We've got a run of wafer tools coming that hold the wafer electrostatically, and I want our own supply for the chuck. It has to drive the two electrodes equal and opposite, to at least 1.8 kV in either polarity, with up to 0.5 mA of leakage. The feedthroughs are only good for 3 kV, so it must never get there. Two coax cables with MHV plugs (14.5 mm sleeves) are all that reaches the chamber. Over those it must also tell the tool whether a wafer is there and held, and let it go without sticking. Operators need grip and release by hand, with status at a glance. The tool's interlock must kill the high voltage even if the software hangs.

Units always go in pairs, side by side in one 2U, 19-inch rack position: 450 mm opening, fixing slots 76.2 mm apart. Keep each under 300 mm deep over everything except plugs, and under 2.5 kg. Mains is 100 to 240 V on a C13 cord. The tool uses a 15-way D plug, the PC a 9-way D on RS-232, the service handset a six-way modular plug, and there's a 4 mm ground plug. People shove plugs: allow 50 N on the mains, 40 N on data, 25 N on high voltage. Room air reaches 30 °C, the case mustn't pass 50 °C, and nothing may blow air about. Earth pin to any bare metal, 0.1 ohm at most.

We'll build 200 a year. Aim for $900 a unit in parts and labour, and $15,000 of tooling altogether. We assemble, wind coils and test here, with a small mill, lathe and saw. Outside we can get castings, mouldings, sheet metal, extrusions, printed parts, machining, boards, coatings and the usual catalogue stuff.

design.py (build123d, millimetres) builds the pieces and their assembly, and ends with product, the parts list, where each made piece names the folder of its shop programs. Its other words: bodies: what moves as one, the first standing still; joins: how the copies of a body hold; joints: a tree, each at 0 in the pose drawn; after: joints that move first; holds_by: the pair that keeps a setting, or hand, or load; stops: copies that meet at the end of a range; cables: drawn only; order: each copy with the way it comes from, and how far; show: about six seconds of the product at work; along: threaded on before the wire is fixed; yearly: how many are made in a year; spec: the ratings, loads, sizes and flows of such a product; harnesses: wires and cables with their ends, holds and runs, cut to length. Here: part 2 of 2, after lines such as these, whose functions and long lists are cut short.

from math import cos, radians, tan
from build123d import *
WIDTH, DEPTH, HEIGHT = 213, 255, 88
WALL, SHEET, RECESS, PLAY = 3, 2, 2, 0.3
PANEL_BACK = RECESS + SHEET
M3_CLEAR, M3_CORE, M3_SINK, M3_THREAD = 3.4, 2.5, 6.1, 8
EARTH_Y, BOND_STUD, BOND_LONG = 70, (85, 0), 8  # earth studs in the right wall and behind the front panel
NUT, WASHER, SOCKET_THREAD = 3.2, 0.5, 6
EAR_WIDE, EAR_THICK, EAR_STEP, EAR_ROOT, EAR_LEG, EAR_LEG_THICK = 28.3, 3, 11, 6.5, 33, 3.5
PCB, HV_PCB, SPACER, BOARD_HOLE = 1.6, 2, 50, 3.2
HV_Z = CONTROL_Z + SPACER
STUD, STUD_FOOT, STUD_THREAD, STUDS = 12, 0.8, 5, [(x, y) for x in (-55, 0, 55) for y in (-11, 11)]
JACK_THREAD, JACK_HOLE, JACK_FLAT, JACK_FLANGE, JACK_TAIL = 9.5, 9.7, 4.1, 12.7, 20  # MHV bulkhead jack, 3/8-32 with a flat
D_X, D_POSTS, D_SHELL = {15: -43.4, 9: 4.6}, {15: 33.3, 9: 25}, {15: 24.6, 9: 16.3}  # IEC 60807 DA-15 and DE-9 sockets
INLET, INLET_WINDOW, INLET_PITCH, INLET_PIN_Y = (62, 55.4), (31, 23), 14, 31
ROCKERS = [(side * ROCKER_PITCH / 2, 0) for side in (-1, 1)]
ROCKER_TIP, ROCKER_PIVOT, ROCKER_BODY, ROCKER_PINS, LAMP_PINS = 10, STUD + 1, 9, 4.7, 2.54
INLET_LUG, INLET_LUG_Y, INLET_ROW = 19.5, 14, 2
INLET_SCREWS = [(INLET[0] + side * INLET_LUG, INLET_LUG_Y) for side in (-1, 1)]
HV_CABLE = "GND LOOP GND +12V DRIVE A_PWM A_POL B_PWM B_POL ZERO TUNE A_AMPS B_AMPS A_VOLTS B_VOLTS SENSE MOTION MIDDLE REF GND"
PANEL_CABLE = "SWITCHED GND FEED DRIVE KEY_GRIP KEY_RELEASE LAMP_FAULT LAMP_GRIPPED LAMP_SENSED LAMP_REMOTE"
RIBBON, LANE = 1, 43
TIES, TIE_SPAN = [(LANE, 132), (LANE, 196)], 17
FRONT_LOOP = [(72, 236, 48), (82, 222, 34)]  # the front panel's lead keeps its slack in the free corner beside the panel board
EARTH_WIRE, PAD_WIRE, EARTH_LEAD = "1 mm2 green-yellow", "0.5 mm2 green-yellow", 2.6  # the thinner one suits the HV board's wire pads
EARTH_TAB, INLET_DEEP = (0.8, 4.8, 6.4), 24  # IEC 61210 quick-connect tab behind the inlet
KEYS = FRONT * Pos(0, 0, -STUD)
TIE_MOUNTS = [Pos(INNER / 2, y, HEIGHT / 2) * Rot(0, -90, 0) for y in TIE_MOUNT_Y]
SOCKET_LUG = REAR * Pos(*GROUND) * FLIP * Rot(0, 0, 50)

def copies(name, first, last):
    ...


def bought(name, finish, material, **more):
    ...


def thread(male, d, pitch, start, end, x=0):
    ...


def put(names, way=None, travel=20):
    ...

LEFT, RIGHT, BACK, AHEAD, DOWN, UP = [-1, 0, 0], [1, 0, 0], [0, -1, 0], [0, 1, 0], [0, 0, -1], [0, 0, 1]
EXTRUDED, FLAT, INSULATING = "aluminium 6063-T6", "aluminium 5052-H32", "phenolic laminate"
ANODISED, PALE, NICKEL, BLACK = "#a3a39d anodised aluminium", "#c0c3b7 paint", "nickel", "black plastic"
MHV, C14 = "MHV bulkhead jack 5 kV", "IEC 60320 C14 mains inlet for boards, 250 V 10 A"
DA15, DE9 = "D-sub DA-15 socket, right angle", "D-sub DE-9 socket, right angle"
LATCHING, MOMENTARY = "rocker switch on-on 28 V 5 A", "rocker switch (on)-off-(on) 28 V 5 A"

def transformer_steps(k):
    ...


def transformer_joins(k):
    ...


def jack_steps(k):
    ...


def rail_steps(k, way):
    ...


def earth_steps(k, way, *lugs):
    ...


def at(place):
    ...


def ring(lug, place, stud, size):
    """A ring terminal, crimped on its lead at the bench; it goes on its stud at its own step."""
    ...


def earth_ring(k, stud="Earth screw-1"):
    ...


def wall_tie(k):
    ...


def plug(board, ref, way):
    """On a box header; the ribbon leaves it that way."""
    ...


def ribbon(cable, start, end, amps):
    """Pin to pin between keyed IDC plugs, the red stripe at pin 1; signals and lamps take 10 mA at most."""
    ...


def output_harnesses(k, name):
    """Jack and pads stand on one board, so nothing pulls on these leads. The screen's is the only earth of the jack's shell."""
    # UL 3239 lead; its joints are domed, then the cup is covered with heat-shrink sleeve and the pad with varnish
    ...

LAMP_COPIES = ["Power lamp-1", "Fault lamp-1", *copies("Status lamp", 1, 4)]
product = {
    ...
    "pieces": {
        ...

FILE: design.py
        "Jack insulator": bought(MHV, "white plastic", "PTFE"),
        "Jack contact": bought(MHV, "brass", "brass"),
        "Jack nut": bought("panel nut 3/8-32", NICKEL, "brass", threads=[thread(False, JACK_THREAD, 0.794, 0, 2.4)]),
        "Jack washer": bought("toothed lock washer 3/8", NICKEL, "phosphor bronze"),
        "Jack lug": bought("solder lug 3/8", NICKEL, "brass"),
        "Mains inlet": bought(C14, BLACK, "PA6-GF30 V0", threads=[
            {"male": False, "d": 3, "pitch": 0.5, "from": [x - INLET[0], HV_Z - INLET[1], PANEL_BACK - y], "to": [x - INLET[0], HV_Z - INLET[1] - M3_THREAD, PANEL_BACK - y]}
            for x, y in INLET_SCREWS]),
        "Inlet live pin": bought(C14, NICKEL, "brass"),
        "Inlet earth pin": bought(C14, NICKEL, "brass"),
        # the D sockets' threads lie in metal inserts
        "Control port": bought(DA15, BLACK, "PBT-GF30 V0", threads=[thread(False, 2.84, 0.635, -0.6, -7, side * D_POSTS[15] / 2) for side in (-1, 1)]),
        "Control port shell": bought(DA15, NICKEL, "steel"),
        "Serial port": bought(DE9, BLACK, "PBT-GF30 V0", threads=[thread(False, 2.84, 0.635, -0.6, -7, side * D_POSTS[9] / 2) for side in (-1, 1)]),
        "Serial port shell": bought(DE9, NICKEL, "steel"),
        "Port post": bought("D-sub jack post 4-40", NICKEL, "brass", threads=[thread(True, 2.84, 0.635, 0, -5), thread(False, 2.84, 0.635, 5.6, 1.1)]),
        "Modular jack": bought("modular jack 6P6C, right angle", BLACK, "PBT-GF30 V0"),
        "Ground socket": bought("4 mm banana socket, bare, M6 x 0.75", NICKEL, "brass", threads=[thread(True, SOCKET_THREAD, 0.75, 0, -13)]),
        "Socket lug": bought("crimp ring terminal M6, 0.5 to 1 mm2", NICKEL, "brass"),
        "Socket washer": {"bought": "DIN137 M6"},
        "Socket nut": {"bought": "ISO4035 M6x0.75"},
        "Earth screw": {"bought": "ISO10642 M4x25"},
        "Earth lug": bought("crimp ring terminal M4, 0.5 to 1 mm2", NICKEL, "brass"),
        "Earth nut": {"bought": "ISO4032 M4"},
        "Spring washer": {"bought": "DIN137 M4"},
        "Case screw": bought("ISO 7046 M3x8 countersunk cross-head screw", "stainless steel", "stainless steel 304", threads=[thread(True, 3, 0.5, -1.3, -8)]),
        "Cover screw": bought("ISO 7046 M3x6 countersunk cross-head screw", "stainless steel", "stainless steel 304", threads=[thread(True, 3, 0.5, -1.3, -6)]),
        "Block screw": bought("ISO 7046 M3x12 countersunk cross-head screw", "stainless steel", "stainless steel 304", threads=[thread(True, 3, 0.5, -1.3, -12)]),
        "Block washer": {"bought": "DIN137 M3"},
        "Groove pad": bought("self-adhesive foam tape, EPDM, 5 x 1.5", "black rubber", "foam"),
        "Tie mount": bought("self-adhesive cable tie mount 12.7 x 12.7", "white plastic", "PA6 V0"),
        "Ear screw": {"bought": "ISO10642 M4x10"},
        "Board screw": {"bought": "ISO7045 M3x8"},
        "Panel screw": {"bought": "ISO7045 M3x6"},
        "Panel washer": {"bought": "DIN137 M3"},
        "Spacer": bought("hexagon spacer M3 x 50, female both ends", NICKEL, "brass", threads=[thread(False, 3, 0.5, 0, 10), thread(False, 3, 0.5, SPACER, SPACER - 10)]),
        "Weld stud": bought("ISO 13918 IT tapped weld stud M3, 5 x 12", "aluminium", FLAT, threads=[thread(False, 3, 0.5, STUD, STUD - STUD_THREAD)]),
        "Earth stud": bought("ISO 13918 PT weld stud M4 x 8", "aluminium", FLAT, threads=[thread(True, 4, 0.7, STUD_FOOT, BOND_LONG)]),
        "Drive switch": bought(LATCHING, "#a8281e plastic", "PA6-GF30 V0"),
        "Drive rocker": bought(LATCHING, BLACK, "PA6"),
        "Grip switch": bought(MOMENTARY, "#a8281e plastic", "PA6-GF30 V0"),
        "Grip rocker": bought(MOMENTARY, BLACK, "PA6"),
        "Power lamp": bought("LED 2 x 5 rectangular, green, 20 mA", "#3f8a35 plastic", "epoxy"),
        "Fault lamp": bought("LED 2 x 5 rectangular, red, 20 mA", "#e0264a plastic", "epoxy"),
        "Status lamp": bought("LED 2 x 5 rectangular, yellow, smoked lens, 20 mA", "#55524a plastic", "epoxy"),
    },
    "bodies": {"case": ["Left wall-1"], "drive rocker": ["Drive rocker-1"], "grip rocker": ["Grip rocker-1"]},
    "joins": [
        ["Insulating sheet-1", "Cover-1", "glue"],  # by transfer tape
        *[[f"Groove pad-{k}", f"Rail-{k}", "glue"] for k in range(1, 5)],
        *[[mount, "Right wall-1", "glue"] for mount in copies("Tie mount", 1, len(TIE_MOUNTS))],  # by their acrylic tape
        *[[stud, "Front panel-1", "weld"] for stud in (*copies("Weld stud", 1, len(STUDS)), "Earth stud-1")],
        *[[part, "Panel board-1", "solder"] for part in ("Drive switch-1", "Grip switch-1", *LAMP_COPIES)],
        *[[part, "Control board-1", "solder"] for part in ("Control port-1", "Serial port-1", "Modular jack-1")],
        *[[pin, "HV board-1", "solder"] for pin in copies("Inlet live pin", 1, 2)],
        *[join for k in range(1, 5) for join in transformer_joins(k)],
    ],
    "joints": [
        {"name": "drive", "type": "hinge", "on": "case", "moves": "drive rocker", "at": at(KEYS * Pos(*ROCKERS[0], ROCKER_PIVOT)), "axis": LEFT,
         "range": [0, 2 * ROCKER_TIP], "holds_by": ["Drive rocker-1", "Drive switch-1"]},
        {"name": "grip", "type": "hinge", "on": "case", "moves": "grip rocker", "at": at(KEYS * Pos(*ROCKERS[1], ROCKER_PIVOT)), "axis": LEFT,
         "range": [-ROCKER_TIP, ROCKER_TIP], "holds_by": "hand"},  # the switch's own spring takes it back to the middle
    ],
    "stops": [*[{"joint": "drive", "at": end, "between": ["Drive rocker-1", "Drive switch-1"]} for end in (0, 2 * ROCKER_TIP)],
              *[{"joint": "grip", "at": end, "between": ["Grip rocker-1", "Grip switch-1"]} for end in (-ROCKER_TIP, ROCKER_TIP)]],
    "harnesses": [
        *output_harnesses(1, "A"), *output_harnesses(2, "B"),
        # Its loop lies between the two outputs, and lets the control board be plugged before it is screwed to the spacers
        {"name": "Board ribbon", "after": "Board screw-1",
         "ends": {"control": plug("Control board-1", "J4", BACK), "hv": plug("HV board-1", "J2", BACK)},
         "runs": [["control", 80, "hv"]],
         "cables": [ribbon(HV_CABLE, "control", "hv", {"+12V": 0.25, "GND": 0.08, "LOOP": 0.04})]},
        # Tied down before the boards slide in; its loop lets the front be plugged while it is held off the case
        {"name": "Panel ribbon", "after": "Board screw-11",
         "ends": {"control": plug("Control board-1", "J5", AHEAD), "panel": plug("Panel board-1", "J1", DOWN)},
         "holds": {f"t{k}": {"tie": "HV board-1", "at": [*place, HV_Z - RIBBON / 2], "along": AHEAD, "row": LEFT} for k, place in enumerate(TIES, 1)},
         "runs": [["control", 65, "t1", 65, "t2", 80, "panel"]],
         "cables": [ribbon(PANEL_CABLE, "control", "panel", {"FEED": 0.1, "SWITCHED": 0.04, "GND": 0.02})]},
        # Each earth lead goes on its board or panel at the bench, and on the wall's stud last. The inlet's flag is insulated, and latches on its tab.
        {"name": "Protective earth", "after": "Board screw-1",
         "ends": {"inlet": {"on": "Inlet earth pin-1", "by": "flag 4.8", "at": [INLET[0], RECESS + INLET_DEEP + EARTH_TAB[2] / 2, INLET[1] - INLET_ROW], "out": DOWN},
                  "stud": earth_ring(1)},
         "runs": [["inlet", 60, "stud"]], "wires": [["PE", "inlet.1", "stud.1", EARTH_WIRE]]},
        {"name": "Rear bond", "after": "Socket lug-1",
         "ends": {"socket": ring("Socket lug-1", SOCKET_LUG, "Ground socket-1", SOCKET_THREAD), "stud": earth_ring(2)},
         "runs": [["socket", 65, "stud"]], "wires": [["PE", "socket.1", "stud.1", EARTH_WIRE]]},
        {"name": "Board bond", "after": "Board screw-1",
         "ends": {"pad": {"board": "HV board-1", "ref": "J3"}, "stud": earth_ring(3)},
         "holds": {"t1": wall_tie(1)},
         "runs": [["pad", 42, "t1", 38, "stud"]], "wires": [["GND>PE", "pad.1", "stud.1", PAD_WIRE]]},
        {"name": "Front bond", "after": "Earth lug-5",
         "ends": {"panel": earth_ring(5, "Earth stud-1"), "stud": earth_ring(4)},
         "holds": {"t2": wall_tie(2), "t3": wall_tie(3)},
         "runs": [["panel", 90, *FRONT_LOOP, "t3", 86, "t2", 40, "stud"]], "wires": [["PE", "stud.1", "panel.1", EARTH_WIRE]]},
    ],
    "order": [
        *[transformer_steps(k) for k in range(1, 5)], jack_steps(1), jack_steps(2),
        *[rail_steps(k, way) for k, way in enumerate((UP, DOWN, UP, DOWN), 1)],
        {"group": "control", "steps": [
            put("Control board-1"), put(["Control port-1", "Control port shell-1"], UP), put(["Serial port-1", "Serial port shell-1"], UP),
            put("Modular jack-1", UP), put(copies("Port post", 1, 4), BACK)]},
        {"group": "boards", "steps": [
            put("HV board-1"), *[put(f"@transformer {k}", DOWN) for k in range(1, 5)], put("@output 1", DOWN), put("@output 2", DOWN),
            put(["Mains inlet-1", *copies("Inlet live pin", 1, 2), "Inlet earth pin-1"], DOWN), put(copies("Spacer", 1, 4), DOWN),
            put(copies("Board screw", 1, 10), UP), put("@control", DOWN), put(copies("Board screw", 11, 14), DOWN),
            put(copies("Board block", 1, 4), DOWN), put(copies("Block washer", 1, 4), UP), put(copies("Board screw", 15, 18), UP)]},
        {"group": "rear", "steps": [
            put("Rear panel-1"), put("Ground socket-1", BACK), put("Socket lug-1", AHEAD), put("Socket washer-1", AHEAD), put("Socket nut-1", AHEAD),
            put("@rail 1", DOWN), put("@rail 2", UP)]},
        {"group": "keys", "steps": [
            put("Panel board-1"), put(["Drive switch-1", "Drive rocker-1"], AHEAD), put(["Grip switch-1", "Grip rocker-1"], AHEAD), put(LAMP_COPIES, AHEAD)]},
        {"group": "front", "steps": [
            put("Front panel-1"), put([*copies("Weld stud", 1, 6), "Earth stud-1"], BACK), *earth_steps(4, BACK, 5), put("@keys", BACK),
            put(copies("Panel washer", 1, 6), BACK), put(copies("Panel screw", 1, 6), BACK), put("@rail 3", DOWN), put("@rail 4", UP)]},
        {"group": "bottom", "steps": [put("Cover-1"), put("Insulating sheet-1", DOWN)]},
        put("Right wall-1"), put("Earth screw-1", RIGHT, 25), *earth_steps(1, LEFT), put(copies("Tie mount", 1, len(TIE_MOUNTS)), LEFT),
        put("@rear", BACK), put(copies("Case screw", 7, 8), RIGHT), put("Left wall-1", LEFT), put(copies("Case screw", 1, 2), LEFT),
        # the blocks sit finger-tight on the board until the walls' screws have drawn them home
        put("@boards", AHEAD, DEPTH + 10), put(copies("Block screw", 1, 2), LEFT), put(copies("Block screw", 3, 4), RIGHT),
        put("@front", AHEAD, 30), put(copies("Case screw", 3, 4), LEFT), put(copies("Case screw", 5, 6), RIGHT),
        *earth_steps(2, LEFT, 1), *earth_steps(3, LEFT, 2, 3, 4),
        put("@bottom", UP), put(copies("Cover screw", 1, 4), UP), put("Cover-2", DOWN), put(copies("Cover screw", 5, 8), DOWN),
        put("Rack ear-1", LEFT), put(copies("Ear screw", 1, 2), LEFT),
    ],
    "show": [{"move": {"drive": 2 * ROCKER_TIP}, "seconds": 1}, {"light": True, "seconds": 1}, {"move": {"grip": ROCKER_TIP}, "seconds": 0.7},
             {"move": {"grip": 0}, "seconds": 1.2}, {"move": {"grip": -ROCKER_TIP}, "seconds": 0.7}, {"move": {"grip": 0}, "seconds": 0.5},
             {"move": {"drive": 0}, "seconds": 1}],
    "spec": {
        # rated 100 to 260 V and 30 VA; it takes about 13 W with 1 mA at 2 kV from both outputs
        # the covers are screwed on and have no interlock: nothing inside is set under power, and the unit is unplugged before it is opened
        "size": [WIDTH + EAR_WIDE, None, HEIGHT], "grams": 2200, "volts": 260, "watts": 30, "ip": 20, "range_c": [0, 35],
        "loads": [{"on": "Mains inlet-1", "newtons": 60, "way": AHEAD}, {"on": "Control port-1", "newtons": 50, "way": AHEAD},
                  {"on": "HV jack-1", "newtons": 30, "way": AHEAD}, {"on": "Grip switch-1", "newtons": 10, "way": BACK}],
        "mates": [["Rack ear-1", "holes 76.2"], ["HV jack-1", "MHV jack"], ["HV jack-2", "MHV jack"], ["Mains inlet-1", "IEC 60320 C14"],
                  ["Control port shell-1", "D-sub DA-15"], ["Serial port shell-1", "D-sub DE-9"], ["Modular jack-1", "6P6C jack"], ["Ground socket-1", "4 mm socket"]],
    },
}
